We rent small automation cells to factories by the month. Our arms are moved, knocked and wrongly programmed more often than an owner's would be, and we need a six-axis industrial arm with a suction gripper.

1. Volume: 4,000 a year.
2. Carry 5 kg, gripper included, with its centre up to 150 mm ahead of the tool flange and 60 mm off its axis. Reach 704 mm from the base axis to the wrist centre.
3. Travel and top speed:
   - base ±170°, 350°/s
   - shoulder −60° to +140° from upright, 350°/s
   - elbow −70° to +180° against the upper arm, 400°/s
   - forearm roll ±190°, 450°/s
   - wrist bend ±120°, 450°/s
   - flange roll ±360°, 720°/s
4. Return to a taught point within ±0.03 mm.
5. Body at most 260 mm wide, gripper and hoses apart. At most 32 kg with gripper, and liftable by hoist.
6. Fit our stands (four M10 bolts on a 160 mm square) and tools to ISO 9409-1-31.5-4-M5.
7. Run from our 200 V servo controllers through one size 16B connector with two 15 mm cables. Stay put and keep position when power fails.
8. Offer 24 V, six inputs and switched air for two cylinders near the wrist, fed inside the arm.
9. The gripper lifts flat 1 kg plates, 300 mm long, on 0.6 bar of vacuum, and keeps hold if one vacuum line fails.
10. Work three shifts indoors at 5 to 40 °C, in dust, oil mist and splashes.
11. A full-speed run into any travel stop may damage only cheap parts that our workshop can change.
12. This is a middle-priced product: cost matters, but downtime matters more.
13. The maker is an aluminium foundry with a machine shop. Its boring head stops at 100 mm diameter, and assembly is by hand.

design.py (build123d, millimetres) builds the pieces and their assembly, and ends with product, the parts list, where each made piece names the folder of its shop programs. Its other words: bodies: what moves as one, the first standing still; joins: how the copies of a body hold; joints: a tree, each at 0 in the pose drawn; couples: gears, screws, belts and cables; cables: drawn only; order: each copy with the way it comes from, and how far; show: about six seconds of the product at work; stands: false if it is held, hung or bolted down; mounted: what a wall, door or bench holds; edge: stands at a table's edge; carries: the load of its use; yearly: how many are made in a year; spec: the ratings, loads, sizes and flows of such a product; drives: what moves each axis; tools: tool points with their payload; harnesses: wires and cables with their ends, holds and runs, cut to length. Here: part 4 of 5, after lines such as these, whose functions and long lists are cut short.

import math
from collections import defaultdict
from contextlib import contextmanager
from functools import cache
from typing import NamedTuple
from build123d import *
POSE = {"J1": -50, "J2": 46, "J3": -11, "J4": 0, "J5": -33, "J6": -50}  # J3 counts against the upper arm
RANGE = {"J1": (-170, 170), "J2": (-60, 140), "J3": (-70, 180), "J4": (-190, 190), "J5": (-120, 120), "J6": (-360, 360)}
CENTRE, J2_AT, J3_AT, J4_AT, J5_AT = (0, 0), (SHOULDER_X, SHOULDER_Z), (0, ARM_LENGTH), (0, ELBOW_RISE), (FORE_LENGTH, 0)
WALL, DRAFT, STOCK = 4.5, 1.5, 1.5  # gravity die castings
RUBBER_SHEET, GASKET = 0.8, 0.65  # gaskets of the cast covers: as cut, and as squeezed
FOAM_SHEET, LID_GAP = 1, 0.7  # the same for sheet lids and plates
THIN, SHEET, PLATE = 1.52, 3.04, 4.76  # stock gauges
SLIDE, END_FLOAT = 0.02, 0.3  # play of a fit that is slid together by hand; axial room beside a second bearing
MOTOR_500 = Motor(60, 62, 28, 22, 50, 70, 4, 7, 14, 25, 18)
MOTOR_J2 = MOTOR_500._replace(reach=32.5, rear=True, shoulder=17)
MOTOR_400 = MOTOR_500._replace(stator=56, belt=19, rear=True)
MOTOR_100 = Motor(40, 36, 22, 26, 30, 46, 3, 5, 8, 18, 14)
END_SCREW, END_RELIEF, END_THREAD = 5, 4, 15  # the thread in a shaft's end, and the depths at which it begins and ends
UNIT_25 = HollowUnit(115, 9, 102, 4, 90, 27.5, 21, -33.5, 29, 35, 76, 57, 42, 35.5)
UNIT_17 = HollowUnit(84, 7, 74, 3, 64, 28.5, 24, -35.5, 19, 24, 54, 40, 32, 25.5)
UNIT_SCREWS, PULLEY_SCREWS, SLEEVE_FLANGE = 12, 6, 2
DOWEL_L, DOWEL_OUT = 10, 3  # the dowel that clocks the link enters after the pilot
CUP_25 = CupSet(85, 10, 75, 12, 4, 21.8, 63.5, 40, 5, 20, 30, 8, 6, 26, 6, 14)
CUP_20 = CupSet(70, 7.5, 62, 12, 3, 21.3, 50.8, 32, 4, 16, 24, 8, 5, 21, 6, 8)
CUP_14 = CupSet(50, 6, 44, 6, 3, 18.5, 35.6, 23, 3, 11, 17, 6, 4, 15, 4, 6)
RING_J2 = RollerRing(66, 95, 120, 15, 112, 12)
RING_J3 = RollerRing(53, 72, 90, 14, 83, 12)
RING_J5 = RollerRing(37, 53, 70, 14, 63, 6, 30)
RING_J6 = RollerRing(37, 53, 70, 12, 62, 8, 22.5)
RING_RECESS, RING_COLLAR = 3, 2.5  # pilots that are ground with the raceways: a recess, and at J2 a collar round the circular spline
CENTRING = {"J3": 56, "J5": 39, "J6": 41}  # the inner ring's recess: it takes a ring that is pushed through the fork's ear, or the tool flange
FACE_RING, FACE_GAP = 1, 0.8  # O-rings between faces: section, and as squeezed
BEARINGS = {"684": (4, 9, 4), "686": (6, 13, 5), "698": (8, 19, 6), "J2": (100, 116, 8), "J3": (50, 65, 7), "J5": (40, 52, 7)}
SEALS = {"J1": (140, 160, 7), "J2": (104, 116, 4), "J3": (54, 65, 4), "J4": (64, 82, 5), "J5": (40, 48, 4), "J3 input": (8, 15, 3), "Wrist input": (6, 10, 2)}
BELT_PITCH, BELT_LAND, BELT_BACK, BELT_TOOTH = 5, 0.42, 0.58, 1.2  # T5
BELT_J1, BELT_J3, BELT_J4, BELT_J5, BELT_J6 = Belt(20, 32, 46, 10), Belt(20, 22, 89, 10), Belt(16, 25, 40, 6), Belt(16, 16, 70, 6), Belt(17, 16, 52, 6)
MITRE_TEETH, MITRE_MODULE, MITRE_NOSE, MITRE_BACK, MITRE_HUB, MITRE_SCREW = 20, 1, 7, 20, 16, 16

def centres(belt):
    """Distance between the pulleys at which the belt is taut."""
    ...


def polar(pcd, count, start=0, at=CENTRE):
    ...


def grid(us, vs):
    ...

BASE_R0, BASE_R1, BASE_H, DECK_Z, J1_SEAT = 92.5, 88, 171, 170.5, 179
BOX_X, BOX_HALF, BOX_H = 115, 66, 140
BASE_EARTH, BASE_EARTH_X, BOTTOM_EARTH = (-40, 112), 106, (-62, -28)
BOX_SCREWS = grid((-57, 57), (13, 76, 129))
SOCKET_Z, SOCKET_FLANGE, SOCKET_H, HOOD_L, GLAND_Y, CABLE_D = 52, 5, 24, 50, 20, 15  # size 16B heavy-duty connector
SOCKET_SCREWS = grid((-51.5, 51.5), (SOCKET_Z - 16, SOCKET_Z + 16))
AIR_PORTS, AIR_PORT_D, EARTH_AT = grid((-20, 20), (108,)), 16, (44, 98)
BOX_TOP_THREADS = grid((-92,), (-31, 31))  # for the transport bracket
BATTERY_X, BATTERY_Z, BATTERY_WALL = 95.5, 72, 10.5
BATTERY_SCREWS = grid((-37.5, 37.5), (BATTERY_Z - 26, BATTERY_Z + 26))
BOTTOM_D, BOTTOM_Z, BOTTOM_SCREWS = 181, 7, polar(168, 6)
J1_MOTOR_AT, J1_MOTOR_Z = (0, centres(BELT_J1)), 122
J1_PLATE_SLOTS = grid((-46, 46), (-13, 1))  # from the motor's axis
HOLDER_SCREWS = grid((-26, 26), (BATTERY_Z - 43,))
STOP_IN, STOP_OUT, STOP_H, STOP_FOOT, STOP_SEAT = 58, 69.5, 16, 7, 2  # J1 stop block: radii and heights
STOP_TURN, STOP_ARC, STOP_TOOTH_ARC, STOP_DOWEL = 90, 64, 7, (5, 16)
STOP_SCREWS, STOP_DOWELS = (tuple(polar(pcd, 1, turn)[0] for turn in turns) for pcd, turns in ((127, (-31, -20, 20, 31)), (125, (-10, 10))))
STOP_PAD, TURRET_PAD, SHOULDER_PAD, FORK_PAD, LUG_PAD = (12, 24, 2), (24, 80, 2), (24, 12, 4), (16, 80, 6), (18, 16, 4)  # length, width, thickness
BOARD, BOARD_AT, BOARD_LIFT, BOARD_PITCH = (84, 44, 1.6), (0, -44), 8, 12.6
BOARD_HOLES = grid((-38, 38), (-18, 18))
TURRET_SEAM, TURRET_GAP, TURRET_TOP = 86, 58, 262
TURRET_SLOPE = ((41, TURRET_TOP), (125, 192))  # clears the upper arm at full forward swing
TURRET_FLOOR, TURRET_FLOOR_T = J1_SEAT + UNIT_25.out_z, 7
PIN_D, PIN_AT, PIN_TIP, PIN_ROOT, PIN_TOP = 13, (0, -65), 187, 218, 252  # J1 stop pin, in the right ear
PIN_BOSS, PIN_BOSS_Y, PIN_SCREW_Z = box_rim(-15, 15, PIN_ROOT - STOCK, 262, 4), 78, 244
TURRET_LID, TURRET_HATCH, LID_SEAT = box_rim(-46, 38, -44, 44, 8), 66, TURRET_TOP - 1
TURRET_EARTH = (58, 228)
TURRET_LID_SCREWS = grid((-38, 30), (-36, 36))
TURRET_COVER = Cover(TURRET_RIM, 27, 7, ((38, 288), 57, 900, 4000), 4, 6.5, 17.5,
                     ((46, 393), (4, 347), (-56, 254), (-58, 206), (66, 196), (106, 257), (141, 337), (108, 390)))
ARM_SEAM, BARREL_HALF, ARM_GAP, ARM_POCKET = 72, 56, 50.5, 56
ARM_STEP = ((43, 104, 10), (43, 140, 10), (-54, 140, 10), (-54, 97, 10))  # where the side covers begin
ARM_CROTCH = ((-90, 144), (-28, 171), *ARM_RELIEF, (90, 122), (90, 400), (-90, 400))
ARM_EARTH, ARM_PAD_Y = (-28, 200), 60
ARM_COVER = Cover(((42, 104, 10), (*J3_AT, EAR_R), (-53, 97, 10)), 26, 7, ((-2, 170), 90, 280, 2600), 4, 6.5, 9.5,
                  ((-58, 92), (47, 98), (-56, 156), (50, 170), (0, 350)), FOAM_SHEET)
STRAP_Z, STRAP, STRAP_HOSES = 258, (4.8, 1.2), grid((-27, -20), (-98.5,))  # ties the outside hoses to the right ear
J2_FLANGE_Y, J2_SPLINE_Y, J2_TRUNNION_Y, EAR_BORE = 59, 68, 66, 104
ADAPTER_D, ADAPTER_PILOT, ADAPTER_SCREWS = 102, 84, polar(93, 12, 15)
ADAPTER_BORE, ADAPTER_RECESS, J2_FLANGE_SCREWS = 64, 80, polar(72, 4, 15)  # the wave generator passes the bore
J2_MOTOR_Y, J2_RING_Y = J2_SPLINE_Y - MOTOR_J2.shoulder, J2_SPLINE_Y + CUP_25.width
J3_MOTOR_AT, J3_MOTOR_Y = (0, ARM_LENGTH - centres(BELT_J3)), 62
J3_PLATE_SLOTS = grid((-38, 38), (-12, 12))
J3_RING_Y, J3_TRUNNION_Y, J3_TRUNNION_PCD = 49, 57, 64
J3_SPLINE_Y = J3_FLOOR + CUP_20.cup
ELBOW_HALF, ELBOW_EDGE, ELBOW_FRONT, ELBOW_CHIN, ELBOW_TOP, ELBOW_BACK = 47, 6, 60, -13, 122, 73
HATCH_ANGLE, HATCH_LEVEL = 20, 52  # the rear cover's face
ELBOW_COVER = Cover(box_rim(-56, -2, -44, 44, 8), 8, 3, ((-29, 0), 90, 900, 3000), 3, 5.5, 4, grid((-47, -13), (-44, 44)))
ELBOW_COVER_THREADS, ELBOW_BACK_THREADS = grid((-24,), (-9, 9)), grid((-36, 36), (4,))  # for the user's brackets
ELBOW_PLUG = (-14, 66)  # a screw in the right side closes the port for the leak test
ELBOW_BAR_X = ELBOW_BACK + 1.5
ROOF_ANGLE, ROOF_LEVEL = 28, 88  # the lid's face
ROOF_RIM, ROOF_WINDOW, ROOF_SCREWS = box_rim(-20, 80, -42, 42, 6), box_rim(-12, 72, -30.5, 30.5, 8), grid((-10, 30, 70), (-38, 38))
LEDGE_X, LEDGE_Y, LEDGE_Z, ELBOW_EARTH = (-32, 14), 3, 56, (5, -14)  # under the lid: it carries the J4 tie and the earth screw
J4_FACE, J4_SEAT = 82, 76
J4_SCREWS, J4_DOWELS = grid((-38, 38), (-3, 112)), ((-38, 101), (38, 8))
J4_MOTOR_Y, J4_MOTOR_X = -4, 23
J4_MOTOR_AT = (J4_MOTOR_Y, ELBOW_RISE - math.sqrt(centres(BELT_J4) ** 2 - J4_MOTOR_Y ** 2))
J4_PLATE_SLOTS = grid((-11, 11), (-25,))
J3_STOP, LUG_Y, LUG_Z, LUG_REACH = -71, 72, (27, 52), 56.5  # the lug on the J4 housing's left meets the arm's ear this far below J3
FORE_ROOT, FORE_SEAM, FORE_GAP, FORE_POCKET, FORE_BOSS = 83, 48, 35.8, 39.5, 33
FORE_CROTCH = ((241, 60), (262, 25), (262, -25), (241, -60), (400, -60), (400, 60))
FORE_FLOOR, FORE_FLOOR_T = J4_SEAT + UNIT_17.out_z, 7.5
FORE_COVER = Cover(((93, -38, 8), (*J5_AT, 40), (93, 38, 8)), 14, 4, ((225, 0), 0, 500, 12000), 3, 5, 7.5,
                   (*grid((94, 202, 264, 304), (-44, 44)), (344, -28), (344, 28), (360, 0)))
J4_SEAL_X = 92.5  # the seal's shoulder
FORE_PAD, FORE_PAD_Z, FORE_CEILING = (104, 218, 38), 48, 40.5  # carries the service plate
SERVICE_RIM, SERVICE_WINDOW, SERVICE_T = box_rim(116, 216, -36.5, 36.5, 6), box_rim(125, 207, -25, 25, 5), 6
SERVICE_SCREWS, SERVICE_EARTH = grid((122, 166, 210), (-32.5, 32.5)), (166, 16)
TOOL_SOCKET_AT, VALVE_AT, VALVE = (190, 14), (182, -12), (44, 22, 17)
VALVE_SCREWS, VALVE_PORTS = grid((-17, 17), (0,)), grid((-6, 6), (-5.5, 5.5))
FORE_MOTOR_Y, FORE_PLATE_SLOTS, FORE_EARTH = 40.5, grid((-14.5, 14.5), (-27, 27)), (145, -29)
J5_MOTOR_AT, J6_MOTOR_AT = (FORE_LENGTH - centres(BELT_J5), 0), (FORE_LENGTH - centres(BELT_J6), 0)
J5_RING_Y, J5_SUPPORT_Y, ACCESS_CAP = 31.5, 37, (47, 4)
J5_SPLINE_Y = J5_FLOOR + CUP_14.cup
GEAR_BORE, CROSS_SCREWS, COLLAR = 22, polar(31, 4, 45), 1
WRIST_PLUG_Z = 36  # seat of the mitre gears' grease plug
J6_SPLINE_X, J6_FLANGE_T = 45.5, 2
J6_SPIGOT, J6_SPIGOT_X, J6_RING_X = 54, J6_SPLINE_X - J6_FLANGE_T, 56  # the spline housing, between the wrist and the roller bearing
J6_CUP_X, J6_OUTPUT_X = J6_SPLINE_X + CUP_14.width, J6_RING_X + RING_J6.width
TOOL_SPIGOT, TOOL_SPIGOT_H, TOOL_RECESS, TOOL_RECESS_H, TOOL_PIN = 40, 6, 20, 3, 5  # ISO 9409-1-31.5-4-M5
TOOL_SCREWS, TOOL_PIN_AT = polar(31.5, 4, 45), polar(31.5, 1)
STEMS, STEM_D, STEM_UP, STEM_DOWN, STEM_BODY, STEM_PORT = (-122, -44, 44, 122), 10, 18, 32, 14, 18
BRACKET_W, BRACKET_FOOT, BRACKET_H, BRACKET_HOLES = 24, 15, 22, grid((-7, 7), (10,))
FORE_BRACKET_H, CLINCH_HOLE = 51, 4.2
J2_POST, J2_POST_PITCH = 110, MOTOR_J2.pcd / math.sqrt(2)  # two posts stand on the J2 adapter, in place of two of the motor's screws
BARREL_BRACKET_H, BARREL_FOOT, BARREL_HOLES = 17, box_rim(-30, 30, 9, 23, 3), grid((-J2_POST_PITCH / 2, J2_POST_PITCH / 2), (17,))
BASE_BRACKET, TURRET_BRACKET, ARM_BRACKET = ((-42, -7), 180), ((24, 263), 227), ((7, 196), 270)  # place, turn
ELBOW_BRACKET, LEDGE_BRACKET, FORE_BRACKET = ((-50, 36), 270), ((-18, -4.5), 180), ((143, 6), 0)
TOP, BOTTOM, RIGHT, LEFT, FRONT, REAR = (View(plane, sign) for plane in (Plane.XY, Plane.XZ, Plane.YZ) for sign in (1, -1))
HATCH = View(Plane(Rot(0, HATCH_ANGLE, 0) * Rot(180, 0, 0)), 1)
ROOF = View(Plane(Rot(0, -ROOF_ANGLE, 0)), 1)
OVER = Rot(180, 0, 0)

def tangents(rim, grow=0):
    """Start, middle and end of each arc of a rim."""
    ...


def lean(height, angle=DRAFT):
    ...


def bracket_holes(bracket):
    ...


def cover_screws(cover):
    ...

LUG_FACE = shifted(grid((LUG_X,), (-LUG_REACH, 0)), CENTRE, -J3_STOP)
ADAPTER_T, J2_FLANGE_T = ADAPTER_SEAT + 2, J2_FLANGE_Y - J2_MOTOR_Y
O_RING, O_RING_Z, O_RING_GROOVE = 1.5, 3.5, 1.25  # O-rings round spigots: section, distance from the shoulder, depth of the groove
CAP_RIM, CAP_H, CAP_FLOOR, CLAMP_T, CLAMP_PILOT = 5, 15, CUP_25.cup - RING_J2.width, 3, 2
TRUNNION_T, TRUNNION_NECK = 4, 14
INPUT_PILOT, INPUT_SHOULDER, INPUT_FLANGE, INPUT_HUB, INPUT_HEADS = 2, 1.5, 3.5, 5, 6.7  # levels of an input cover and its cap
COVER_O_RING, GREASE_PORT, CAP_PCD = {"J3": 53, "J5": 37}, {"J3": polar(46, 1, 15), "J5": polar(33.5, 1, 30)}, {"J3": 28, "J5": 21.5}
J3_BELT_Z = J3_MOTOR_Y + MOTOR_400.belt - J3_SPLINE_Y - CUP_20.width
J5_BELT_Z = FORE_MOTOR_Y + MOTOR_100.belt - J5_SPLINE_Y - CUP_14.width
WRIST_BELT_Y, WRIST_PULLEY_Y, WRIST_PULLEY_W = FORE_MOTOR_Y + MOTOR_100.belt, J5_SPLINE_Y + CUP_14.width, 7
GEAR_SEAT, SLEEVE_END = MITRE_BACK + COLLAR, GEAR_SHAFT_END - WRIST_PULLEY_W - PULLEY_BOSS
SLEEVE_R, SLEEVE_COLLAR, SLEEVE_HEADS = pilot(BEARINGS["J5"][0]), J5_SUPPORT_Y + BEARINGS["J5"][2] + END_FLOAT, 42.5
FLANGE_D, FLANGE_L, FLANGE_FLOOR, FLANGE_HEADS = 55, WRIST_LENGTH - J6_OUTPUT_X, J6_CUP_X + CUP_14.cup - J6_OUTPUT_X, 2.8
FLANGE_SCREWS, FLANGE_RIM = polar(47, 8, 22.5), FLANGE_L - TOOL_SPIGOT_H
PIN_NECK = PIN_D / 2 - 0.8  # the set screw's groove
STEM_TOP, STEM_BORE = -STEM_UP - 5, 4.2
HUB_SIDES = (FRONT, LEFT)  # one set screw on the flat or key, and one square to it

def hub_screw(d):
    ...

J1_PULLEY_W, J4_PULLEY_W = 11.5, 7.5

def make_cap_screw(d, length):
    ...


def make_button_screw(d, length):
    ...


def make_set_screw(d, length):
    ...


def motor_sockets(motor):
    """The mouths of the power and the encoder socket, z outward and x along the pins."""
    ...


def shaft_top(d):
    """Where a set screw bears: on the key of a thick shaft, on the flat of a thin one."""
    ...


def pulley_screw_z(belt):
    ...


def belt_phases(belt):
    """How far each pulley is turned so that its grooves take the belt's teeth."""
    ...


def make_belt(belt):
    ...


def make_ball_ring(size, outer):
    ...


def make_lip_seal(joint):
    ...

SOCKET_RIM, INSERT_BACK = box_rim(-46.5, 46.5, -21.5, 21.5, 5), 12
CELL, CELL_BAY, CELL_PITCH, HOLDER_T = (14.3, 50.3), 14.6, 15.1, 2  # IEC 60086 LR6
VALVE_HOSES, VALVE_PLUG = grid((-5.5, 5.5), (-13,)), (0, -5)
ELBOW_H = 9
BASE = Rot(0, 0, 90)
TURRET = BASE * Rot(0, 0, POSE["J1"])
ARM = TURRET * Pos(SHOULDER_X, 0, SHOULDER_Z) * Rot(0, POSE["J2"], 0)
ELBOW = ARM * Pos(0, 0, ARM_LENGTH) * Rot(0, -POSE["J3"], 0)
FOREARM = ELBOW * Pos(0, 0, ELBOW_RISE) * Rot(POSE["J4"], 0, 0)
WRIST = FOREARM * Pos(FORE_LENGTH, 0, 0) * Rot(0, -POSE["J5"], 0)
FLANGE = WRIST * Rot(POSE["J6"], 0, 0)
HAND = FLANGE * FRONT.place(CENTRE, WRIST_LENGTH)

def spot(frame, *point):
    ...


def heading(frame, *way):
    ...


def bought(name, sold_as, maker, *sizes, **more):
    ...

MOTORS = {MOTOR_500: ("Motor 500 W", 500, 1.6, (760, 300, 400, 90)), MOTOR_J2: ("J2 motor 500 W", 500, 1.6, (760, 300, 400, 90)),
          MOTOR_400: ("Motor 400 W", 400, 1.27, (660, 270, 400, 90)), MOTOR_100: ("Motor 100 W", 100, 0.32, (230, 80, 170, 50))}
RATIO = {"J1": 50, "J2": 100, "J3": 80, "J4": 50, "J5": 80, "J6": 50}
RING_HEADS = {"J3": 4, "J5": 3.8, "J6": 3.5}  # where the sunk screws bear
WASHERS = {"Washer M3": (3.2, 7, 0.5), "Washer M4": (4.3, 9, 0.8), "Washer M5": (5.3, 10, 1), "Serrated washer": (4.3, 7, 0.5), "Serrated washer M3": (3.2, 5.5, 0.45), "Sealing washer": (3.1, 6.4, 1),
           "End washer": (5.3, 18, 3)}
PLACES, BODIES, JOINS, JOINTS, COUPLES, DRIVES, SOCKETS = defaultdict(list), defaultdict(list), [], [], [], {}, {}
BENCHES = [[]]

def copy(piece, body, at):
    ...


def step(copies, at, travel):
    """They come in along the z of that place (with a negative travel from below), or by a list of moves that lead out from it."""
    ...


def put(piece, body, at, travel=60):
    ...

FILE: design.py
def put_all(piece, body, at, points, travel):
    return step([copy(piece, body, at * Pos(*p)) for p in points], at, travel)


@contextmanager
def bench(name, at, travel):
    """What is put inside is built aside, and then comes in as one."""
    BENCHES.append([])
    yield
    steps = BENCHES.pop()
    BENCHES[-1].append({"group": name, "steps": steps})
    step(["@" + name], at, travel)


def screw_piece(d, length, button=False):
    if button:
        return bought(f"Button screw M{d}x{length}", f"ISO7380 M{d}x{length}", make_button_screw, d, length, finish="blackened steel")
    return bought(f"Screw M{d}x{length}", f"ISO4762 M{d}x{length}", make_cap_screw, d, length, finish="blackened steel")


def screws(d, length, body, frame, view, points, level, button=False, washer=None):
    """Cap screws are of class 12.9. All screws and set screws go in with threadlocker, which also seals the threads that go through a wall."""
    piece = screw_piece(d, length, button)
    if washer:
        step([copy(washer, body, frame * view.place(p, level)) for p in points], frame * view.place(CENTRE, 0), length + 2)
        level += WASHERS[washer][2]
    return step([copy(piece, body, frame * view.place(p, level)) for p in points], frame * view.place(CENTRE, 0), length + 2)


def set_screw(d, length, body, at):
    return put(bought(f"Set screw M{d}x{length}", f"ISO4026 M{d}x{length}", make_set_screw, d, length, finish="blackened steel"), body, at, length + 9)


def lock(shaft, body, at, z, length=None):
    """The two set screws of a hub."""
    length = length or hub_screw(shaft) + 1
    for view, seat in zip(HUB_SIDES, (shaft_top(shaft), shaft / 2)):
        set_screw(hub_screw(shaft), length, body, at * view.place((0, z), seat + length))


def ball_bearing(size, inner_body, outer_body, at, travel):
    bore, od, width = BEARINGS[size]
    name = f"Bearing {size}" if size.isdigit() else f"{size} support bearing"
    grams = 4.3e-3 * (od ** 2 - bore ** 2) * width
    rings = []
    for ring, body, share in (("inner", inner_body, 0.45), ("outer", outer_body, 0.55)):
        more = {} if size.isdigit() else {"material": "bearing steel", "finish": "ground steel", "grams": round(share * grams)}
        sold_as = f"BEARING {size}" if size.isdigit() else f"thin section ball bearing {bore} x {od} x {width}, clearance C4"
        rings.append(copy(bought(f"{name} {ring} ring", sold_as, make_ball_ring, size, ring == "outer", **more), body, at))
    return step(rings, at, travel)


def press(*pairs):
    JOINS.extend([a, b, "press"] for a, b in pairs)


def retain(ring, shaft):
    """An inner ring slid on with medium-strength retaining compound, which a puller breaks."""
    JOINS.append([ring, shaft, "glue"])


def lip_seal(joint, body, at, travel, seat):
    piece = bought(f"{joint} lip seal", "rotary lip seal {} x {} x {}, NBR".format(*SEALS[joint]), make_lip_seal, joint, material="rubber NBR", finish="black rubber",
                   grams=round(1.2e-3 * (SEALS[joint][1] ** 2 - SEALS[joint][0] ** 2) * SEALS[joint][2], 1))
    press((put(piece, body, at, travel), seat))


def face_ring(joint, bore, body, at, travel):
    """An O-ring on the face at that place, held by the wall round it."""
    put(bought(f"{joint} face O-ring", f"ORING {bore}x{FACE_RING}", Torus, (bore + FACE_RING) / 2, FACE_RING / 2), body, at * Pos(0, 0, FACE_GAP / 2), travel)


def spigot_ring(name, spigot, body, at, travel):
    bore = spigot - 2 * O_RING_GROOVE
    put(bought(f"{name} O-ring", f"ORING {bore}x{O_RING}", Torus, (bore + O_RING) / 2, O_RING / 2), body, at * Pos(0, 0, math.copysign(O_RING_Z, travel)), travel)


def roller_bearing(joint, inner_body, inner_at, outer_body, outer_at, travel):
    step([copy(f"{joint} roller inner ring", inner_body, inner_at), copy(f"{joint} roller outer ring", outer_body, outer_at)], inner_at, travel)


def hinge(name, on, moves, at, axis=(0, 0, 1)):
    JOINTS.append({"name": name, "type": "hinge", "on": on, "moves": moves, "at": spot(at, 0, 0, 0), "axis": heading(at, *axis)})
    if name in RANGE:
        JOINTS[-1]["range"] = [end - POSE[name] for end in RANGE[name]]


def servo(joint, motor, body, at, spin, posts=0):
    """A motor screwed to what lies on its flange; its rotor is a body of its own."""
    name, rotor, corners = MOTORS[motor][0], f"{joint} rotor", polar(motor.pcd, 4, 45)
    parts = step([*(copy(f"{name} {part}", body, at) for part in ("stator", "brake", "encoder")), copy(f"{name} rotor", rotor, spin)], at, -40)
    screws(motor.screw, {"J1": 12, "J2": 14, "J3": 12}.get(joint, 8), body, at, BOTTOM, corners[posts:], motor.flange)
    for corner in corners[:posts]:
        put("Bracket post", body, at * BOTTOM.place(corner, motor.flange), 16)
    hinge(rotor, body, rotor, at)
    DRIVES[joint], SOCKETS[joint] = [parts[0], parts[3]], [(part, at * mouth) for part, mouth in zip((parts[1 + motor.rear], parts[2]), motor_sockets(motor))]


def belt_frames(belt, frame, view, motor_at, driven_at):
    """At level 0 of the view: the belt's frame, and those of the motor's and the driven shaft."""
    line = frame * view.place(motor_at, 0, math.degrees(math.atan2(driven_at[1] - motor_at[1], driven_at[0] - motor_at[0])))
    first, second = belt_phases(belt)
    return line, line * Rot(0, 0, first), line * Pos(centres(belt), 0) * Rot(0, 0, second)


def belt_motor(joint, motor, belt, body, plate_piece, plate_at, at, spin):
    put(plate_piece, body, plate_at)
    servo(joint, motor, body, at, spin)
    pulley = put(f"Motor pulley {belt.driver}T", f"{joint} rotor", spin * Pos(0, 0, motor.belt), 30)
    lock(motor.shaft, f"{joint} rotor", spin, motor.belt + pulley_screw_z(belt))
    return pulley


def fit_belt(joint, belt, body, at, motor_pulley, pulley, driven):
    piece = bought(f"{joint} belt", f"timing belt T5, {belt.width} wide, endless, {belt.teeth * BELT_PITCH} long, {belt.teeth} teeth", make_belt, belt,
                   material="rubber", finish="black rubber", grams=round(0.011 * belt.teeth * belt.width, 1), flexible=True)
    name = copy(piece, body, at)
    BENCHES[-1].append({"put": [name], "in_place": "wound"})  # the endless belt is hung on the motor's pulley and slid onto the flangeless one
    COUPLES.append({"follows": f"{joint} rotor", "drive": driven, "between": [motor_pulley, pulley], "belt": name})


def reducer(joint, follower, between, sign=-1):
    COUPLES.append({"follows": follower, "drive": joint, "ratio": sign * RATIO[joint], "between": [f"{joint} {part}-1" for part in between], "unit": True})


def hollow_unit(joint, unit, body, moves, seat, output, spin, width):
    shaft = f"{joint} input"
    step([copy(f"{joint} reducer housing", body, seat), copy(f"{joint} reducer output", moves, output), copy(f"{joint} reducer input", shaft, spin)], seat, 60)
    screws(unit.screw, 20 if unit.screw == 4 else 16, body, seat, TOP, polar(unit.pcd, UNIT_SCREWS), unit.flange)
    pulley = put(f"{joint} pulley", shaft, spin * Pos(0, 0, unit.in_z), -160)
    screws(3, round(width + 4.5), shaft, spin, BOTTOM, polar(unit.in_pcd, PULLEY_SCREWS), width - unit.in_z)
    hinge(shaft, body, shaft, seat)
    reducer(joint, shaft, ("reducer input", "reducer output"))
    return pulley


def output_dowel(unit, body, floor, link):
    press((put(f"Dowel {unit.screw}x{DOWEL_L}", body, floor * Pos(*unit.dowel[0], -DOWEL_OUT), -40), link))


def flexspline(joint, cup, body, at, clamp, length):
    seat = cup.cup - cup.boss_t - CLAMP_T
    put(f"{joint} flexspline", body, at, -60)
    ring = put(clamp, body, at * Pos(0, 0, seat), -60)
    screws(cup.boss_screw, length, body, at, BOTTOM, polar(cup.boss_pcd, cup.boss_count), -seat)
    return ring, at * Pos(0, 0, seat)


def fork_drive(joint, cup, body, moves, ear, link, spin, clamp, bearings, seal, pulley_piece, belt_z, lengths):
    """The reducer in a fork's ear, with its input shaft and pulley. The places lie at the spline's seat, z outward."""
    shaft, face = f"{joint} input", Pos(0, 0, cup.width)
    put(f"{joint} circular spline", body, ear * OVER, -40)
    ring, ring_at = flexspline(joint, cup, moves, link * OVER, clamp, lengths[0])
    tip = ball_bearing(bearings[0], shaft, moves, ring_at, -60)
    with bench(shaft, spin, 60):
        put(f"{joint} input cover", body, ear * face)
        main = ball_bearing(bearings[1], shaft, body, spin * face * Pos(0, 0, INPUT_SHOULDER), 30)
        spindle = put(f"{joint} input shaft", shaft, spin * face, -40)
        with bench(f"{joint} bearing cap", ear, 30):
            lip_seal(seal, body, ear * face * Pos(0, 0, INPUT_SHOULDER + BEARINGS[bearings[1]][2] + SEALS[seal][2]) * OVER, -20, put(f"{joint} bearing cap", body, ear * face))
        screws(3, 5, body, ear * face, TOP, polar(CAP_PCD[joint], 3, 90), INPUT_HEADS, True)
        put(f"{joint} wave generator", shaft, spin * OVER, 40)
        lock(cup.shaft, shaft, spin * OVER, cup.hub_l / 2)
        face_ring(joint, COVER_O_RING[joint], body, ear * face, -40)
    screws(cup.screw, lengths[1], body, ear * face, TOP, polar(cup.pcd, cup.count), INPUT_FLANGE)
    set_screw(3, 4, body, ear * face * Pos(*GREASE_PORT[joint][0], INPUT_HUB))  # grease plug
    hub = spin * face * Pos(0, 0, 2 * belt_z) * OVER  # a pulley's boss points away from the seal
    pulley = put(pulley_piece, shaft, hub, -30)
    lock(cup.shaft, shaft, hub, belt_z, 6)
    press((tip[1], ring))
    retain(main[0], spindle)
    hinge(shaft, body, shaft, spin)
    reducer(joint, shaft, ("wave generator", "flexspline"), -1 if joint == "J3" else 1)
    return pulley


def gear_cartridge(housing_piece, at, shaft, spin, end, seal=None):
    """A mitre gear on its shaft, in two bearings."""
    housing = put(housing_piece, "wrist", at)
    if seal:
        lip_seal(seal, "wrist", at * Pos(0, 0, end - BEARINGS["686"][2] - END_FLOAT) * OVER, -20, housing)
    pairs = [ball_bearing("686", shaft, "wrist", at * Pos(0, 0, z), travel) for z, travel in ((GEAR_SEAT, -20), (end - BEARINGS["686"][2], 20))]
    spindle = put("Gear shaft", shaft, spin, -50)
    gear = put("Mitre gear", shaft, spin, -20)
    lock(6, shaft, spin, MITRE_SCREW)
    for inner, outer in pairs:
        press((outer, housing))
        retain(inner, spindle)
    return gear


def fit_trunnion(joint, body, at, pcd, bearing):
    with bench(f"{joint} trunnion", at, 60):
        retain(bearing[0], put(f"{joint} trunnion", body, at))
        spigot_ring(joint, SEALS[joint][0], body, at, -25)
    screws(4, 10, body, at, TOP, polar(pcd, 6), TRUNNION_T)


def bracket_place(frame, view, where, level):
    return frame * view.place(where[0], level, where[1] + (180 if view.sign < 0 else 0))


def cable_bracket(body, frame, view, where, level, piece="Cable bracket"):
    at = bracket_place(frame, view, where, level)
    name = put(piece, body, at, 50)
    screws(3, 6, body, at, TOP, BRACKET_HOLES, THIN)
    return name, at


def wall_bracket(piece, body, at, link, way):
    """A bracket with clinch nuts, to be screwed on from outside."""
    with bench(piece.lower(), link, way):
        name = put(piece, body, at)
        press(*((nut, name) for nut in put_all("Clinch nut", body, at * Pos(0, 0, THIN), BRACKET_HOLES, 10)))
    return name, at


def stop_pad(piece, body, link, frame, a, b, along, aside=Location()):
    """A pad glued on the face from a to b of a link's side view; the metal lies to the right of that line."""
    way = (Vector(b[0], 0, b[1]) - Vector(a[0], 0, a[1])).normalized()
    at = frame * Plane(Vector(a[0], 0, a[1]) + way * along, way, (-way.Z, 0, way.X)).location * aside
    JOINS.append([put(piece, body, at, 10), link, "glue"])


def earth_screw(body, frame, view, at, level, way):
    """A screw on a serrated washer, and the ring of the earth wire that it takes."""
    screw, = screws(4, 6, body, frame, view, [at], level, washer="Serrated washer")
    return {"on": screw, "by": "ring M4", "at": spot(frame, *view.point(at, level + WASHERS["Serrated washer"][2])), "out": heading(frame, *way), "row": heading(frame, *view.way)}


def close(body, at, gasket, piece, cover, length, side=1):
    """A cover on its gasket; side is -1 where they lie below the place."""
    put(gasket, body, at * Pos(0, 0, min(side, 0) * cover.sheet), side * 40)
    put(piece, body, at * Pos(0, 0, side * GASKET), side * 40)
    screws(cover.screw, length, body, at, TOP if side > 0 else BOTTOM, cover_screws(cover), GASKET + cover.seat)


# The J1 and J4 units come greased and sealed. The cup sets and the mitre gears' room are filled to half with strain wave gear grease, NLGI 2, and are topped up
# by syringe through their plugs. Covers that come off in service have O-rings; splines, roller rings and the cross sleeve are bedded in flange sealant.
# In each cup set the flexspline is clocked with a dial against the circular spline, to 0.02; the wave generator goes in last, turned as it enters.
hinge("J1", "base", "turret", TURRET * Pos(0, 0, J1_SEAT))
hinge("J2", "turret", "arm", ARM, (0, 1, 0))
hinge("J3", "arm", "elbow", ELBOW, (0, -1, 0))
hinge("J4", "elbow", "forearm", FOREARM * Pos(J4_SEAT, 0, 0), (1, 0, 0))
hinge("J5", "forearm", "wrist", WRIST, (0, -1, 0))
hinge("J6", "wrist", "flange", FLANGE * Pos(J6_RING_X, 0, 0), (1, 0, 0))

# ---------------------------------------------------------------- J1
put("Base", "base", BASE)
press((put("J1 wear ring", "base", BASE * Pos(0, 0, BASE_H), 20), "Base-1"))
line, motor_spin, spin = belt_frames(BELT_J1, BASE, TOP, J1_MOTOR_AT, CENTRE)
lift = Pos(0, 0, J1_SEAT)
pulley = hollow_unit("J1", UNIT_25, "base", "turret", BASE * lift, TURRET * lift, spin * lift, J1_PULLEY_W)
at = BASE * TOP.place(J1_MOTOR_AT, J1_MOTOR_Z)
with bench("J1 motor", at, -160):
    motor_pulley = belt_motor("J1", MOTOR_500, BELT_J1, "base", "J1 motor plate", at, at * Rot(0, 0, 90), motor_spin * Pos(0, 0, J1_MOTOR_Z))
fit_belt("J1", BELT_J1, "base", line * Pos(0, 0, J1_MOTOR_Z + MOTOR_500.belt), motor_pulley, pulley, "J1 input")
screws(5, 16, "base", at, BOTTOM, J1_PLATE_SLOTS, 0, washer="Washer M5")
at = BASE * TOP.place(CENTRE, J1_SEAT, STOP_TURN)
press(*((dowel, "Base-1") for dowel in put_all("Dowel 5x16", "base", at * Pos(0, 0, STOP_FOOT - STOP_DOWEL[1]), STOP_DOWELS, 30)))
put("Stop block", "base", at, 40)
screws(5, 12, "base", at, TOP, STOP_SCREWS, STOP_SEAT)
put("J1 cable sleeve", "turret", TURRET * Pos(0, 0, TURRET_FLOOR), 90)
with bench("turret", TURRET, 60):
    put("Turret", "turret", TURRET)
    lip_seal("J1", "turret", TURRET * Pos(0, 0, J1_SEAT) * OVER, 20, "Turret-1")
    output_dowel(UNIT_25, "turret", TURRET * Pos(0, 0, TURRET_FLOOR), "Turret-1")
    put("Stop pin", "turret", TURRET * Pos(*PIN_AT), -90)
    set_screw(4, 8, "turret", TURRET * Pos(*PIN_AT) * RIGHT.place((0, PIN_SCREW_Z), PIN_NECK + 8))
    stop_pad("Turret pad", "turret", "Turret-1", TURRET, *TURRET_SLOPE, 44)  # J2 forward
screws(4, 16, "turret", TURRET, TOP, polar(UNIT_25.out_pcd, UNIT_SCREWS), TURRET_FLOOR + TURRET_FLOOR_T)
put("Turret lid gasket", "turret", TURRET * Pos(0, 0, LID_SEAT), 150)
put("Turret lid", "turret", TURRET * Pos(0, 0, LID_SEAT + LID_GAP), 150)
screws(4, 8, "turret", TURRET, TOP, TURRET_LID_SCREWS, LID_SEAT + LID_GAP + THIN, True)

# ---------------------------------------------------------------- J2
with bench("upper arm", ARM, 160):
    put("Upper arm", "arm", ARM)
    support = ball_bearing("J2", "turret", "arm", ARM * LEFT.place(CENTRE, BARREL_HALF - 12), 30)
    press((support[1], "Upper arm-1"))
    lip_seal("J2", "arm", ARM * LEFT.place(CENTRE, BARREL_HALF) * OVER, -20, "Upper arm-1")
    stop_pad("Fork pad", "arm", "Upper arm-1", ARM, *ARM_CROTCH[:2], 57)  # J3 backward
    for side in (-1, 1):  # J2 backward: under the steps, against the turret's ears
        middle, (front, *_, rear) = ARM_SEAM - 1 - SHOULDER_PAD[1] / 2, tangents(ARM_STEP)
        stop_pad("Shoulder pad", "arm", "Upper arm-1", ARM, front[0], rear[2], math.dist(front[0], rear[2]) - SHOULDER_PAD[0] / 2,
                 Pos(0, side * middle, lean(ARM_SEAM + 2 - middle)) * Rot(-side * DRAFT, 0, 0))
fit_trunnion("J2", "turret", TURRET * LEFT.place(J2_AT, J2_TRUNNION_Y), RING_J2.pcd, support)
at, j2_motor = ARM * RIGHT.place(CENTRE, J2_RING_Y), ARM * RIGHT.place(CENTRE, J2_MOTOR_Y, 90)
put("J2 adapter", "arm", ARM * RIGHT.place(CENTRE, BARREL_HALF))
screws(4, 25, "arm", ARM, RIGHT, ADAPTER_SCREWS, BARREL_HALF + ADAPTER_T)
put("J2 circular spline", "arm", at, 40)
ear = TURRET * RIGHT.place(J2_AT, J2_RING_Y)
roller_bearing("J2", "arm", at, "turret", ear, 40)
screws(4, 30, "arm", at, TOP, polar(CUP_25.pcd, CUP_25.count), RING_J2.floor)
face_ring("J2", RING_J2.recess - 2 * FACE_RING, "turret", ear * Pos(0, 0, RING_J2.floor), 20)
with bench("J2 cap", ear, 60):
    put("J2 cap", "turret", ear * Pos(0, 0, RING_J2.width))
    flexspline("J2", CUP_25, "turret", ear, "J2 clamp ring", 16)
screws(4, 30, "turret", ear, TOP, polar(RING_J2.pcd, RING_J2.count), RING_J2.width + CAP_RIM)
set_screw(4, 5, "turret", ear * Pos(0, 0, RING_J2.width + CAP_H))  # grease plug
flange = ARM * RIGHT.place(CENTRE, J2_FLANGE_Y)
with bench("J2 motor", at, -190):  # from the left, through the trunnion
    put("J2 motor flange", "arm", flange)
    spigot_ring("J2 motor", ADAPTER_BORE, "arm", flange, 15)
    servo("J2", MOTOR_J2, "arm", j2_motor, ARM * RIGHT.place(CENTRE, J2_MOTOR_Y), posts=2)
    put("J2 wave generator", "J2 rotor", at, 30)
    screws(END_SCREW, 16, "J2 rotor", at, TOP, [CENTRE], CUP_25.hub_l, washer="End washer")  # clamps it to the shaft's shoulder, against its thrust both ways
    lock(CUP_25.shaft, "J2 rotor", at, CUP_25.hub_l / 2)
screws(4, 16, "arm", flange, BOTTOM, J2_FLANGE_SCREWS, J2_FLANGE_T)
reducer("J2", "J2 rotor", ("wave generator", "flexspline"))

# ---------------------------------------------------------------- J3
with bench("elbow", ARM, 160):
    put("Elbow", "elbow", ELBOW)
    at = ELBOW * RIGHT.place(CENTRE, J3_RING_Y) * OVER
    roller_bearing("J3", "arm", ARM * RIGHT.place(J3_AT, J3_RING_Y) * OVER, "elbow", at, -30)
    screws(3, 16, "elbow", at, BOTTOM, polar(RING_J3.pcd, RING_J3.count), -RING_HEADS["J3"])
    support = ball_bearing("J3", "arm", "elbow", ELBOW * LEFT.place(CENTRE, ELBOW_HALF - 11), 30)
    press((support[1], "Elbow-1"))
    lip_seal("J3", "elbow", ELBOW * LEFT.place(CENTRE, ELBOW_HALF) * OVER, -20, "Elbow-1")
    at = bracket_place(ELBOW, RIGHT, ELBOW_BRACKET, WALL - ELBOW_HALF)
    elbow_tie = wall_bracket("Elbow bracket", "elbow", at, ELBOW, [(0, -25, 0), (140, 0, 0)])
    screws(3, 10, "elbow", ELBOW, LEFT, bracket_holes(ELBOW_BRACKET), ELBOW_HALF, True, "Sealing washer")
    ledge_tie = cable_bracket("elbow", ELBOW, TOP, LEDGE_BRACKET, LEDGE_Z)
    screws(4, 8, "elbow", ELBOW, RIGHT, [ELBOW_PLUG], ELBOW_HALF, True)
    for point in ELBOW_BACK_THREADS:
        set_screw(4, 6, "elbow", ELBOW * REAR.place(point, ELBOW_BAR_X))
fit_trunnion("J3", "arm", ARM * LEFT.place(J3_AT, J3_TRUNNION_Y), J3_TRUNNION_PCD, support)
line, motor_spin, spin = belt_frames(BELT_J3, ARM, RIGHT, J3_MOTOR_AT, J3_AT)
put("J3 centring ring", "arm", ARM * RIGHT.place(J3_AT, J3_RING_Y - RING_RECESS), 40)
pulley = fork_drive("J3", CUP_20, "arm", "elbow", ARM * RIGHT.place(J3_AT, J3_SPLINE_Y), ELBOW * RIGHT.place(CENTRE, J3_SPLINE_Y), spin * Pos(0, 0, J3_SPLINE_Y),
                    "J3 clamp ring", ("686", "698"), "J3 input", "J3 pulley", J3_BELT_Z, (16, 25))
at = ARM * RIGHT.place(J3_MOTOR_AT, J3_MOTOR_Y)
with bench("J3 motor", at, 130):
    motor_pulley = belt_motor("J3", MOTOR_400, BELT_J3, "arm", "J3 motor plate", at, at * Rot(0, 0, 90), motor_spin * Pos(0, 0, J3_MOTOR_Y))
fit_belt("J3", BELT_J3, "arm", line * Pos(0, 0, J3_MOTOR_Y + MOTOR_400.belt), motor_pulley, pulley, "J3 input")
screws(4, 14, "arm", at, TOP, J3_PLATE_SLOTS, PLATE, washer="Washer M4")

# ---------------------------------------------------------------- J4
line, motor_spin, spin = belt_frames(BELT_J4, ELBOW, FRONT, J4_MOTOR_AT, J4_AT)
seat, at = ELBOW * FRONT.place(J4_AT, J4_SEAT), ELBOW * FRONT.place(J4_MOTOR_AT, J4_MOTOR_X)
press(*((dowel, "Elbow-1") for dowel in put_all("Dowel 4x10", "elbow", ELBOW * FRONT.place(CENTRE, ELBOW_FRONT - 6), J4_DOWELS, 15)))
with bench("J4 unit", seat, 150):
    put("J4 housing", "elbow", ELBOW)
    stop_pad("Lug pad", "elbow", "J4 housing-1", ELBOW, *LUG_FACE, 0, Pos(0, LUG_Y - 1.5 - LUG_PAD[1] / 2))  # J3 forward
    pulley = hollow_unit("J4", UNIT_17, "elbow", "forearm", seat, FOREARM * FRONT.place(CENTRE, J4_SEAT), spin * Pos(0, 0, J4_SEAT), J4_PULLEY_W)
    with bench("J4 motor", at, -40):
        motor_pulley = belt_motor("J4", MOTOR_100, BELT_J4, "elbow", "J4 motor plate", at, at * Rot(0, 0, -90), motor_spin * Pos(0, 0, J4_MOTOR_X))
    fit_belt("J4", BELT_J4, "elbow", line * Pos(0, 0, J4_MOTOR_X + MOTOR_100.belt), motor_pulley, pulley, "J4 input")
    screws(4, 12, "elbow", at, BOTTOM, J4_PLATE_SLOTS, 0, washer="Washer M4")
screws(5, 16, "elbow", ELBOW, FRONT, J4_SCREWS, ELBOW_FRONT + 7)  # metal to metal; the film of flange sealant is left out
put("J4 cable sleeve", "forearm", FOREARM * FRONT.place(CENTRE, FORE_FLOOR), 90)
with bench("forearm", seat, 40):
    put("Forearm", "forearm", FOREARM)
    lip_seal("J4", "forearm", FOREARM * FRONT.place(CENTRE, J4_SEAL_X - SEALS["J4"][2]), -20, "Forearm-1")
    output_dowel(UNIT_17, "forearm", FOREARM * FRONT.place(CENTRE, FORE_FLOOR), "Forearm-1")
    stop_pad("Stop pad", "forearm", "Forearm-1", FOREARM, *FORE_CROTCH[2:4], 11)
    stop_pad("Stop pad", "forearm", "Forearm-1", FOREARM, *FORE_CROTCH[:2], math.dist(*FORE_CROTCH[:2]) - 11)
screws(3, 16, "forearm", FOREARM, FRONT, polar(UNIT_17.out_pcd, UNIT_SCREWS), FORE_FLOOR + FORE_FLOOR_T)
press((put("Access cap", "forearm", FOREARM * FRONT.place(CENTRE, FORE_CROTCH[1][0]), 110), "Forearm-1"))

# ---------------------------------------------------------------- J6 and J5
line6, motor_spin6, cross = belt_frames(BELT_J6, FOREARM, RIGHT, J6_MOTOR_AT, J5_AT)
mesh = (cross.inverse() * WRIST * Pos(1, 0, 0)).position
spin = WRIST * FRONT.place(CENTRE, 0, 180 + math.degrees(math.atan2(mesh.Y, mesh.X)) - 180 / MITRE_TEETH)
nose = WRIST * FRONT.place(CENTRE, 0, 90)

with bench("wrist", FOREARM * FRONT.place(CENTRE, 0), 100):
    put("Wrist", "wrist", WRIST)
    at = WRIST * LEFT.place(CENTRE, J5_RING_Y) * OVER
    roller_bearing("J5", "forearm", FOREARM * LEFT.place(J5_AT, J5_RING_Y) * OVER, "wrist", at, -30)
    screws(3, 16, "wrist", at, BOTTOM, polar(RING_J5.pcd, RING_J5.count, RING_J5.start), -RING_HEADS["J5"])
    at, output = nose * Pos(0, 0, J6_CUP_X), FLANGE * FRONT.place(CENTRE, J6_OUTPUT_X)
    race = nose * Pos(0, 0, J6_OUTPUT_X) * OVER
    with bench("J6 unit", nose, 60):
        put("Tool flange", "flange", output)
        flexspline("J6", CUP_14, "flange", FLANGE * FRONT.place(CENTRE, J6_CUP_X), "Wrist clamp ring", 10)
        face_ring("Tool flange", CENTRING["J6"] - 2 * FACE_RING, "flange", output * Pos(0, 0, -RING_RECESS), -30)
        roller_bearing("J6", "flange", output * OVER, "wrist", race, 30)
        screws(3, 6, "flange", output, TOP, FLANGE_SCREWS, FLANGE_HEADS)
        face_ring("J6", RING_J6.recess - 2 * FACE_RING, "wrist", race * Pos(0, 0, RING_J6.floor), 20)
        put("J6 spline housing", "wrist", nose, -20)
        put("J6 circular spline", "wrist", at, -20)
        with bench("J6 input", nose, -30):
            j6_gear = gear_cartridge("J6 input housing", nose, "J6 input", spin, J6_SPLINE_X)
            put("J6 wave generator", "J6 input", spin * Pos(0, 0, J6_CUP_X), 20)
            lock(CUP_14.shaft, "J6 input", spin, J6_CUP_X + CUP_14.hub_l / 2)
        screws(3, 14, "wrist", nose, BOTTOM, polar(CUP_14.pcd, CUP_14.count), -J6_SPIGOT_X)
    screws(3, 18, "wrist", race, BOTTOM, polar(RING_J6.pcd, RING_J6.count, RING_J6.start), -RING_HEADS["J6"])
    set_screw(4, 4, "flange", HAND * Pos(0, 0, -TOOL_RECESS_H))  # grease plug
    put("Blanking plug", "wrist", WRIST * Pos(0, 0, WRIST_PLUG_Z), 10)
hinge("J6 input", "wrist", "J6 input", spin * Pos(0, 0, GEAR_SEAT))
reducer("J6", "J6 input", ("wave generator", "flexspline"))
put("J5 centring ring", "forearm", FOREARM * LEFT.place(J5_AT, J5_RING_Y - RING_RECESS), 40)
lip_seal("J5", "forearm", FOREARM * RIGHT.place(J5_AT, FORE_BOSS), 30, "Forearm-1")
support = ball_bearing("J5", "wrist", "forearm", FOREARM * RIGHT.place(J5_AT, J5_SUPPORT_Y), 30)
at = WRIST * RIGHT.place(CENTRE, 0)
with bench("cross shaft", at, 60):
    cross_gear = gear_cartridge("Cross sleeve", at, "cross shaft", cross, SLEEVE_END, "Wrist input")
screws(3, 20, "wrist", at, TOP, CROSS_SCREWS, SLEEVE_HEADS)
press((support[1], "Forearm-1"))
retain(support[0], "Cross sleeve-1")
pulley6 = put("Wrist pulley", "cross shaft", cross * Pos(0, 0, WRIST_PULLEY_Y), 20)
lock(CUP_14.shaft, "cross shaft", cross, WRIST_BELT_Y, 6)
hinge("cross shaft", "wrist", "cross shaft", cross * Pos(0, 0, GEAR_SEAT))
COUPLES.append({"follows": "cross shaft", "drive": "J6 input", "ratio": -1, "between": [cross_gear, j6_gear]})
line5, motor_spin5, spin = belt_frames(BELT_J5, FOREARM, LEFT, J5_MOTOR_AT, J5_AT)
pulley5 = fork_drive("J5", CUP_14, "forearm", "wrist", FOREARM * LEFT.place(J5_AT, J5_SPLINE_Y), WRIST * LEFT.place(CENTRE, J5_SPLINE_Y), spin * Pos(0, 0, J5_SPLINE_Y),
                     "Wrist clamp ring", ("684", "686"), "Wrist input", "Wrist pulley", J5_BELT_Z, (12, 20))
for joint, belt, view, where, line, motor_spin, pulley, driven in (("J5", BELT_J5, LEFT, J5_MOTOR_AT, line5, motor_spin5, pulley5, "J5 input"),
                                                                   ("J6", BELT_J6, RIGHT, J6_MOTOR_AT, line6, motor_spin6, pulley6, "cross shaft")):
    at = FOREARM * view.place(where, FORE_MOTOR_Y)
    with bench(f"{joint} motor", at, 110):
        motor_pulley = belt_motor(joint, MOTOR_100, belt, "forearm", "Wrist motor plate", at, at, motor_spin * Pos(0, 0, FORE_MOTOR_Y))
    fit_belt(joint, belt, "forearm", line * Pos(0, 0, WRIST_BELT_Y), motor_pulley, pulley, driven)
    screws(3, 10, "forearm", at, TOP, FORE_PLATE_SLOTS, SHEET, washer="Washer M3")

# ---------------------------------------------------------------- brackets, board, connector and cells
turret_tie = cable_bracket("turret", TURRET, LEFT, TURRET_BRACKET, J2_TRUNNION_Y + 3)
j2_posts = j2_motor * BOTTOM.place((0, J2_POST_PITCH / 2 - BARREL_HOLES[0][1]), MOTOR_J2.flange + J2_POST, 180)
barrel_tie = put("Barrel bracket", "arm", j2_posts, 50), j2_posts
screws(4, 8, "arm", j2_posts, TOP, BARREL_HOLES, THIN, True)
arm_tie = cable_bracket("arm", ARM, LEFT, ARM_BRACKET, ARM_PAD_Y)
EARTHS = {"turret earth": earth_screw("turret", TURRET, LEFT, TURRET_EARTH, J2_TRUNNION_Y + 3, (-1, 0, 0)),
          "arm earth": earth_screw("arm", ARM, LEFT, ARM_EARTH, ARM_PAD_Y, (0, 0, -1)),
          "elbow earth": earth_screw("elbow", ELBOW, TOP, ELBOW_EARTH, LEDGE_Z, (0, 1, 0)),
          "forearm earth": earth_screw("forearm", FOREARM, LEFT, FORE_EARTH, FORE_MOTOR_Y, (-0.3, 0, 1))}
base_earth = earth_screw("base", BASE, REAR, BASE_EARTH, BASE_EARTH_X, (0, 0, -1))
holder = BASE * FRONT.place((0, BATTERY_Z), BATTERY_X)
put("Battery holder", "base", holder, 30)
screws(3, 8, "base", BASE, FRONT, HOLDER_SCREWS, BATTERY_X + HOLDER_T, washer="Washer M3")
step([copy("Cell", "base", holder * Pos(0, (k - 1.5) * CELL_PITCH, HOLDER_T - CELL_BAY + CELL[0] / 2) * Rot(0, 90 if k % 2 else -90, 0) * Pos(0, 0, -CELL[1] / 2)) for k in range(4)], holder, 30)
put("Battery gasket", "base", BASE * FRONT.place(CENTRE, BATTERY_X + HOLDER_T), 20)
put("Battery lid", "base", BASE * FRONT.place(CENTRE, BATTERY_X + HOLDER_T + LID_GAP), 20)
screws(3, 10, "base", BASE, FRONT, BATTERY_SCREWS, BATTERY_X + HOLDER_T + LID_GAP + THIN)
board = BASE * TOP.place(BOARD_AT, BOTTOM_Z + BOARD_LIFT)
put("Bottom gasket", "base", BASE * Pos(0, 0, BOTTOM_Z + LID_GAP - FOAM_SHEET), -20)
with bench("bottom plate", BASE, -50):
    put("Bottom plate", "base", BASE * Pos(0, 0, BOTTOM_Z - SHEET))
    put_all("Standoff", "base", BASE * TOP.place(BOARD_AT, BOTTOM_Z), BOARD_HOLES, 10)
    put("Junction board", "base", board, 20)
    screws(3, 6, "base", board, TOP, BOARD_HOLES, BOARD[2])
    base_tie = cable_bracket("base", BASE, TOP, BASE_BRACKET, BOTTOM_Z)
    bottom_earth = earth_screw("base", BASE, TOP, BOTTOM_EARTH, BOTTOM_Z, (0, -1, 0))
screws(3, 8, "base", BASE, BOTTOM, BOTTOM_SCREWS, SHEET - BOTTOM_Z)
PANEL_X = BOX_X + PLATE
connector = BASE * REAR.place((0, SOCKET_Z), PANEL_X)
put("Connector gasket", "base", BASE * FRONT.place(CENTRE, LID_GAP - BOX_X - FOAM_SHEET), -20)
with bench("connector plate", connector, 50):
    put("Connector plate", "base", BASE * FRONT.place(CENTRE, -PANEL_X))
    put("Connector housing", "base", connector, 30)
    screws(4, 10, "base", BASE, REAR, SOCKET_SCREWS, PANEL_X + SOCKET_FLANGE, washer="Serrated washer")
    air_ports = [(put("Air port", "base", at, 30), at) for at in (BASE * REAR.place(point, PANEL_X) for point in AIR_PORTS)]
    put_all("Air port nut", "base", BASE * FRONT.place(CENTRE, PLATE - PANEL_X), AIR_PORTS, 30)
    outside_earth = earth_screw("base", BASE, REAR, EARTH_AT, PANEL_X, (0, 1, -1))
screws(4, 12, "base", BASE, REAR, BOX_SCREWS, PANEL_X, washer="Serrated washer")
put("Connector hood", "base", connector, 40)
glands = put_all("Cable gland", "base", connector * Pos(0, 0, SOCKET_H + HOOD_L), grid((-GLAND_Y, GLAND_Y), (0,)), 20)

# ---------------------------------------------------------------- service plate and covers
service = FOREARM * Pos(0, 0, FORE_PAD_Z)
valves, tool_socket = service * Pos(*VALVE_AT), service * Pos(*TOOL_SOCKET_AT, SERVICE_T)
put("Service gasket", "forearm", service * Pos(0, 0, -LID_GAP), 20)
with bench("service plate", service, 70):
    put("Service plate", "forearm", service)
    fore_tie = cable_bracket("forearm", service, BOTTOM, FORE_BRACKET, 0, "Forearm bracket")
    put("Valve block", "forearm", valves, -30)
    screws(3, 12, "forearm", valves, TOP, VALVE_SCREWS, SERVICE_T, True, "Sealing washer")
    put_all("Blanking plug", "forearm", valves * Pos(0, 0, SERVICE_T), VALVE_PORTS, 10)  # this gripper leaves the valves' outlets unused
    put("Tool socket", "forearm", tool_socket, 20)
    EARTHS["service earth"] = earth_screw("forearm", service, BOTTOM, SERVICE_EARTH, 0, (-0.5, -1, 0))
screws(3, 12, "forearm", service, TOP, SERVICE_SCREWS, SERVICE_T, True, "Serrated washer M3")
roof = ELBOW * ROOF.place(CENTRE, ROOF_LEVEL)
put("Elbow lid gasket", "elbow", roof * Pos(0, 0, -LID_GAP), 20)
put("Elbow lid", "elbow", roof, 20)
screws(3, 8, "elbow", roof, TOP, ROOF_SCREWS, THIN, True, "Serrated washer M3")
for view, hand in ((RIGHT, "right"), (LEFT, "left")):
    close("turret", TURRET * view.level(TURRET_SEAM).location, "Turret gasket", f"Turret cover {hand}", TURRET_COVER, 25, view.sign)
    close("arm", ARM * view.level(ARM_SEAM).location, "Arm gasket", f"Arm cover {hand}", ARM_COVER, 16, view.sign)
    close("forearm", FOREARM * view.place(CENTRE, FORE_SEAM), "Forearm gasket", "Forearm cover", FORE_COVER, 14)
at = ELBOW * HATCH.place(CENTRE, HATCH_LEVEL)
close("elbow", at, "Elbow gasket", "Elbow cover", ELBOW_COVER, 8)
for point in ELBOW_COVER_THREADS:
    set_screw(4, 4, "elbow", at * Pos(*point, ELBOW_COVER.height))

# ---------------------------------------------------------------- gripper
side_ports, inlets = [], []
with bench("gripper", HAND, 40):
    put("Gripper plate", "flange", HAND)
    press((put("Gripper pilot", "flange", HAND, -15), "Gripper plate-1"))
    press((put("Dowel 5x10", "flange", HAND * Pos(*TOOL_PIN_AT[0], -5.5), -15), "Gripper plate-1"))
    for u, turn in zip(STEMS, (30, -30, 150, 210)):
        at = HAND * Pos(u, 0, PLATE) * Rot(0, 0, turn)
        put("Suction stem", "flange", at, 30)
        put("Stem nut", "flange", HAND * BOTTOM.place((u, 0), 0), 25)
        put("Suction cup", "flange", at * Pos(0, 0, STEM_DOWN) * OVER, -10)
        port, top = at * FRONT.place((0, STEM_PORT), STEM_BODY / 2 - 1), HAND * BOTTOM.place((u, 0), -STEM_TOP - PLATE, 255)
        side_ports.append((put("Push-in fitting", "flange", port, 10), port))
        if u in STEMS[1:3]:
            inlets.append((put("Push-in elbow", "flange", top, 10), top * FRONT.place((0, ELBOW_H), 0)))
        else:
            put("Blanking plug", "flange", top, 10)
screws(5, 10, "flange", HAND, TOP, TOOL_SCREWS, PLATE)
strap = copy("Hose strap", "arm", ARM * Pos(0, 0, STRAP_Z))
BENCHES[-1].append({"put": [strap], "in_place": "tied"})
JOINS.append([strap, "Upper arm-1", "tie"])
put_all(bought("Plug screw", "ISO7380 M5x6", make_button_screw, 5, 6, finish="zinc steel"), "base", BASE * Pos(0, 0, BOX_H), BOX_TOP_THREADS, [(0, 0, 8), (-60, 0, 0)])

# ================================================================ wiring
# All rails come from the controller, in a cabinet of its own, through the base's connector:
#   200 V three-phase from its six amplifiers, by U, V, W and PE: J1 and J2 3.3 A (10 A peak), J3 2.7 A (8 A), J4 to J6 1 A (3 A)
#   24 V from its brake relays, 0.3 A to each of the six brakes; its stop circuit cuts the amplifiers and drops the brakes
#   5 V, 0.6 A and six data pairs to the junction board, and from there by twisted pairs to each encoder; the data pair has a served screen with a drain wire
#   6 V from the four cells, through the board's fuse and diode, keeps the encoders' count while the power is off
#   24 V, 0.5 A and six inputs to the tool socket; two 24 V outputs, 20 mA each, to the valves
# Earth: the connector's shell and the outside earth wire lie on the connector plate, which is screwed metal to metal to the base, on serrated washers.
# Base, bottom plate, turret, upper arm, elbow, forearm and service plate each have an earth wire and a screw of their own, from the insert's leading earth contacts.
# The elbow is wired through the window under its lid: both J4 plugs, the two ties, the earth screw and the sleeve's mouth lie in sight there.
# Across the joints the fine-stranded wires lie loose and greased, with no jacket, so that each twists alone. Only what lies along an axis takes twist:
# 160 at J1 (1060 degrees a metre) and 162 at J4 (1170), where the thickest wire bears 2500.
# The hoses bear 630 only. They have their own tie in the base and pass the forearm's, and take each turn by bending, in a heat-set coil:
# 90 across on the turret's floor (730 free, 233 degrees a metre at most) and 62 across in the forearm (540 free, 350).
# At J3 they are tied untwisted with the elbow at +55 degrees, and so take 500 if the twist spreads over all 250 between their ties.
# Only about 50 of that lies along the axis, so this is to be tested.
# Air: port 1 feeds the valve block, and port 2 leads its exhaust out of the sealed arm.
ENCODER_NETS = {joint: ("+5V", "GND", "BACKUP", f"{joint}_DP", f"{joint}_DN", "SCREEN") for joint in RANGE}
TRUNK_NETS = ("+5V", "GND", *(net for nets in ENCODER_NETS.values() for net in nets[3:5]), "SCREEN", "GND")
TOOL_NETS, VALVE_NETS = ("TOOL_24V", "TOOL_0V", *(f"RI{k}" for k in range(1, 7))), ("VALVE_0V", "RO1", "RO2")
MOTOR_WIRE = {"J1": ("AWG20", 3.3), "J2": ("AWG20", 3.3), "J3": ("AWG22", 2.7), "J4": ("AWG24", 1), "J5": ("AWG24", 1), "J6": ("AWG24", 1)}
COLOURS = ("red", "black", "orange", "white", "blue", "grey", "violet", "brown")
CONTACTS, HOSE = grid([5.6 * (k - 5.5) for k in range(12)], [4.8 * (k - 2.5) for k in range(6)]), 4
TRUNK_JOINTS, EARTH_CONTACTS = list(RANGE)[1:], grid((-36, 36), (-12, -4, 4, 12))


def plug(socket, by):
    part, at = socket
    return {"on": part, "by": by, "at": spot(at, 0, 0, 0), "out": heading(at, 0, 0, 1), "row": heading(at, 1, 0, 0)}


def contacts(first, count, earths=()):
    """Crimp contacts in the back of the connector's insert."""
    points = CONTACTS[first:first + count] + earths
    middle = [sum(p[k] for p in points) / len(points) for k in (0, 1)]
    return {**plug(("Connector housing-1", connector * BOTTOM.place(middle, INSERT_BACK)), "ferrule"),
            "pins": {str(k): spot(connector, *p, -INSERT_BACK) for k, p in enumerate(points, 1)}}


def on_board(ref):
    return {"board": "Junction board-1", "ref": ref, "keyed": "axis number on a marker sleeve"}


def motor_ends(joint):
    return {f"{joint} power": plug(SOCKETS[joint][0], "Nano-Fit 2x3"), f"{joint} encoder": plug(SOCKETS[joint][1], "JST GH 6"), f"{joint} board": on_board(joint)}


def motor_wires(joint, source, first):
    size, amps = MOTOR_WIRE[joint]
    leads = [*((f"{joint}_{phase}", f"{size} PTFE flex {colour}", amps) for phase, colour in zip("UVW", ("red", "white", "black"))), ("PE", f"{size} PTFE flex green-yellow", 0),
             (f"{joint}_BRAKE", "AWG26 PTFE flex yellow", 0.3), ("BRAKE_0V", "AWG26 PTFE flex blue", 0.3)]
    return [[net, f"{source}.{first + k}", f"{joint} power.{k}", wire, load] for k, (net, wire, load) in enumerate(leads, 1)]


def encoder_wires(joint):
    return [[net, f"{joint} board.{k}", f"{joint} encoder.{k}", f"AWG28 PTFE flex twisted pair {COLOURS[k - 1]}", 0.1 if k < 3 else 0.01] for k, net in enumerate(ENCODER_NETS[joint], 1)]


def signal_wires(nets, source, first, target, amps):
    return [[net, f"{source}.{first + k}", f"{target}.{k}", f"AWG26 PTFE flex {COLOURS[(k - 1) % 8]}", amps if k < 3 else 0.02] for k, net in enumerate(nets, 1)]


def hose(start, end, d=HOSE, bore=2.5):
    return {"kind": f"grey PU hose {d}x{bore}", "d": d, "from": start, "to": end}


def tie(bracket, off, height=BRACKET_H, slope=0):
    """The bundle lies along the bracket's top bar, so far off its face."""
    name, at = bracket
    return {"tie": name, "at": spot(at, 0, -off, height - 3), "along": heading(at, 1, 0, slope)}


def led(frame, *points):
    return [spot(frame, *p) for p in points]


def coil(at, d, turns, pitch):
    """Points on a helix about the z of that place, from its x on."""
    return led(at, *((*polar(d, 1, 45 * k)[0], pitch * k / 8) for k in range(round(8 * turns) + 1)))


def open_end(*point):
    return {"by": "open", "at": spot(BASE, *point), "out": [0, 0, 1]}


HARNESSES = [
    {"name": "Arm", "after": "@bottom plate",
     "ends": {"contacts": contacts(6, 41, EARTH_CONTACTS[:2] + EARTH_CONTACTS[4:7]), **{name: end for joint in TRUNK_JOINTS for name, end in motor_ends(joint).items()},
              **{f"air {k}": plug((port, at * BOTTOM.place(CENTRE, 22)), "fitting") for k, (port, at) in enumerate(air_ports, 1)},
              **{f"valve air {k}": plug(("Valve block-1", valves * REAR.place(p, VALVE[0] / 2)), "fitting") for k, p in enumerate(VALVE_HOSES, 1)},
              "valves": plug(("Valve block-1", valves * REAR.place(VALVE_PLUG, VALVE[0] / 2)), "JST GH 3"),
              "tool": plug(("Tool socket-1", tool_socket * BOTTOM.place(CENTRE, 8)), "JST GH 8"), **EARTHS},
     "holds": {"base": tie(base_tie, 6.5), "turret": tie(turret_tie, 7.5), "barrel": tie(barrel_tie, 7.5, BARREL_BRACKET_H, -0.4),
               "post": {"tie": "Bracket post-2", "at": spot(ARM, -18, 48, -32), "along": heading(ARM, -0.25, -1, -0.45)},
               "window": {"tie": "Upper arm-1", "at": spot(ARM, -35, 53, 122), "along": heading(ARM, 0, 1, 0.8)},
               "arm": tie(arm_tie, 6.3), "elbow": tie(elbow_tie, 7), "ledge": tie(ledge_tie, 5), "forearm": {**tie(fore_tie, 5, FORE_BRACKET_H), "after": "@service plate"},
               "hoses": tie(base_tie, -5.5), "inlets": {"at": spot(FOREARM, 138, -12, 34), "along": heading(FOREARM, 1, 0, 0)}},
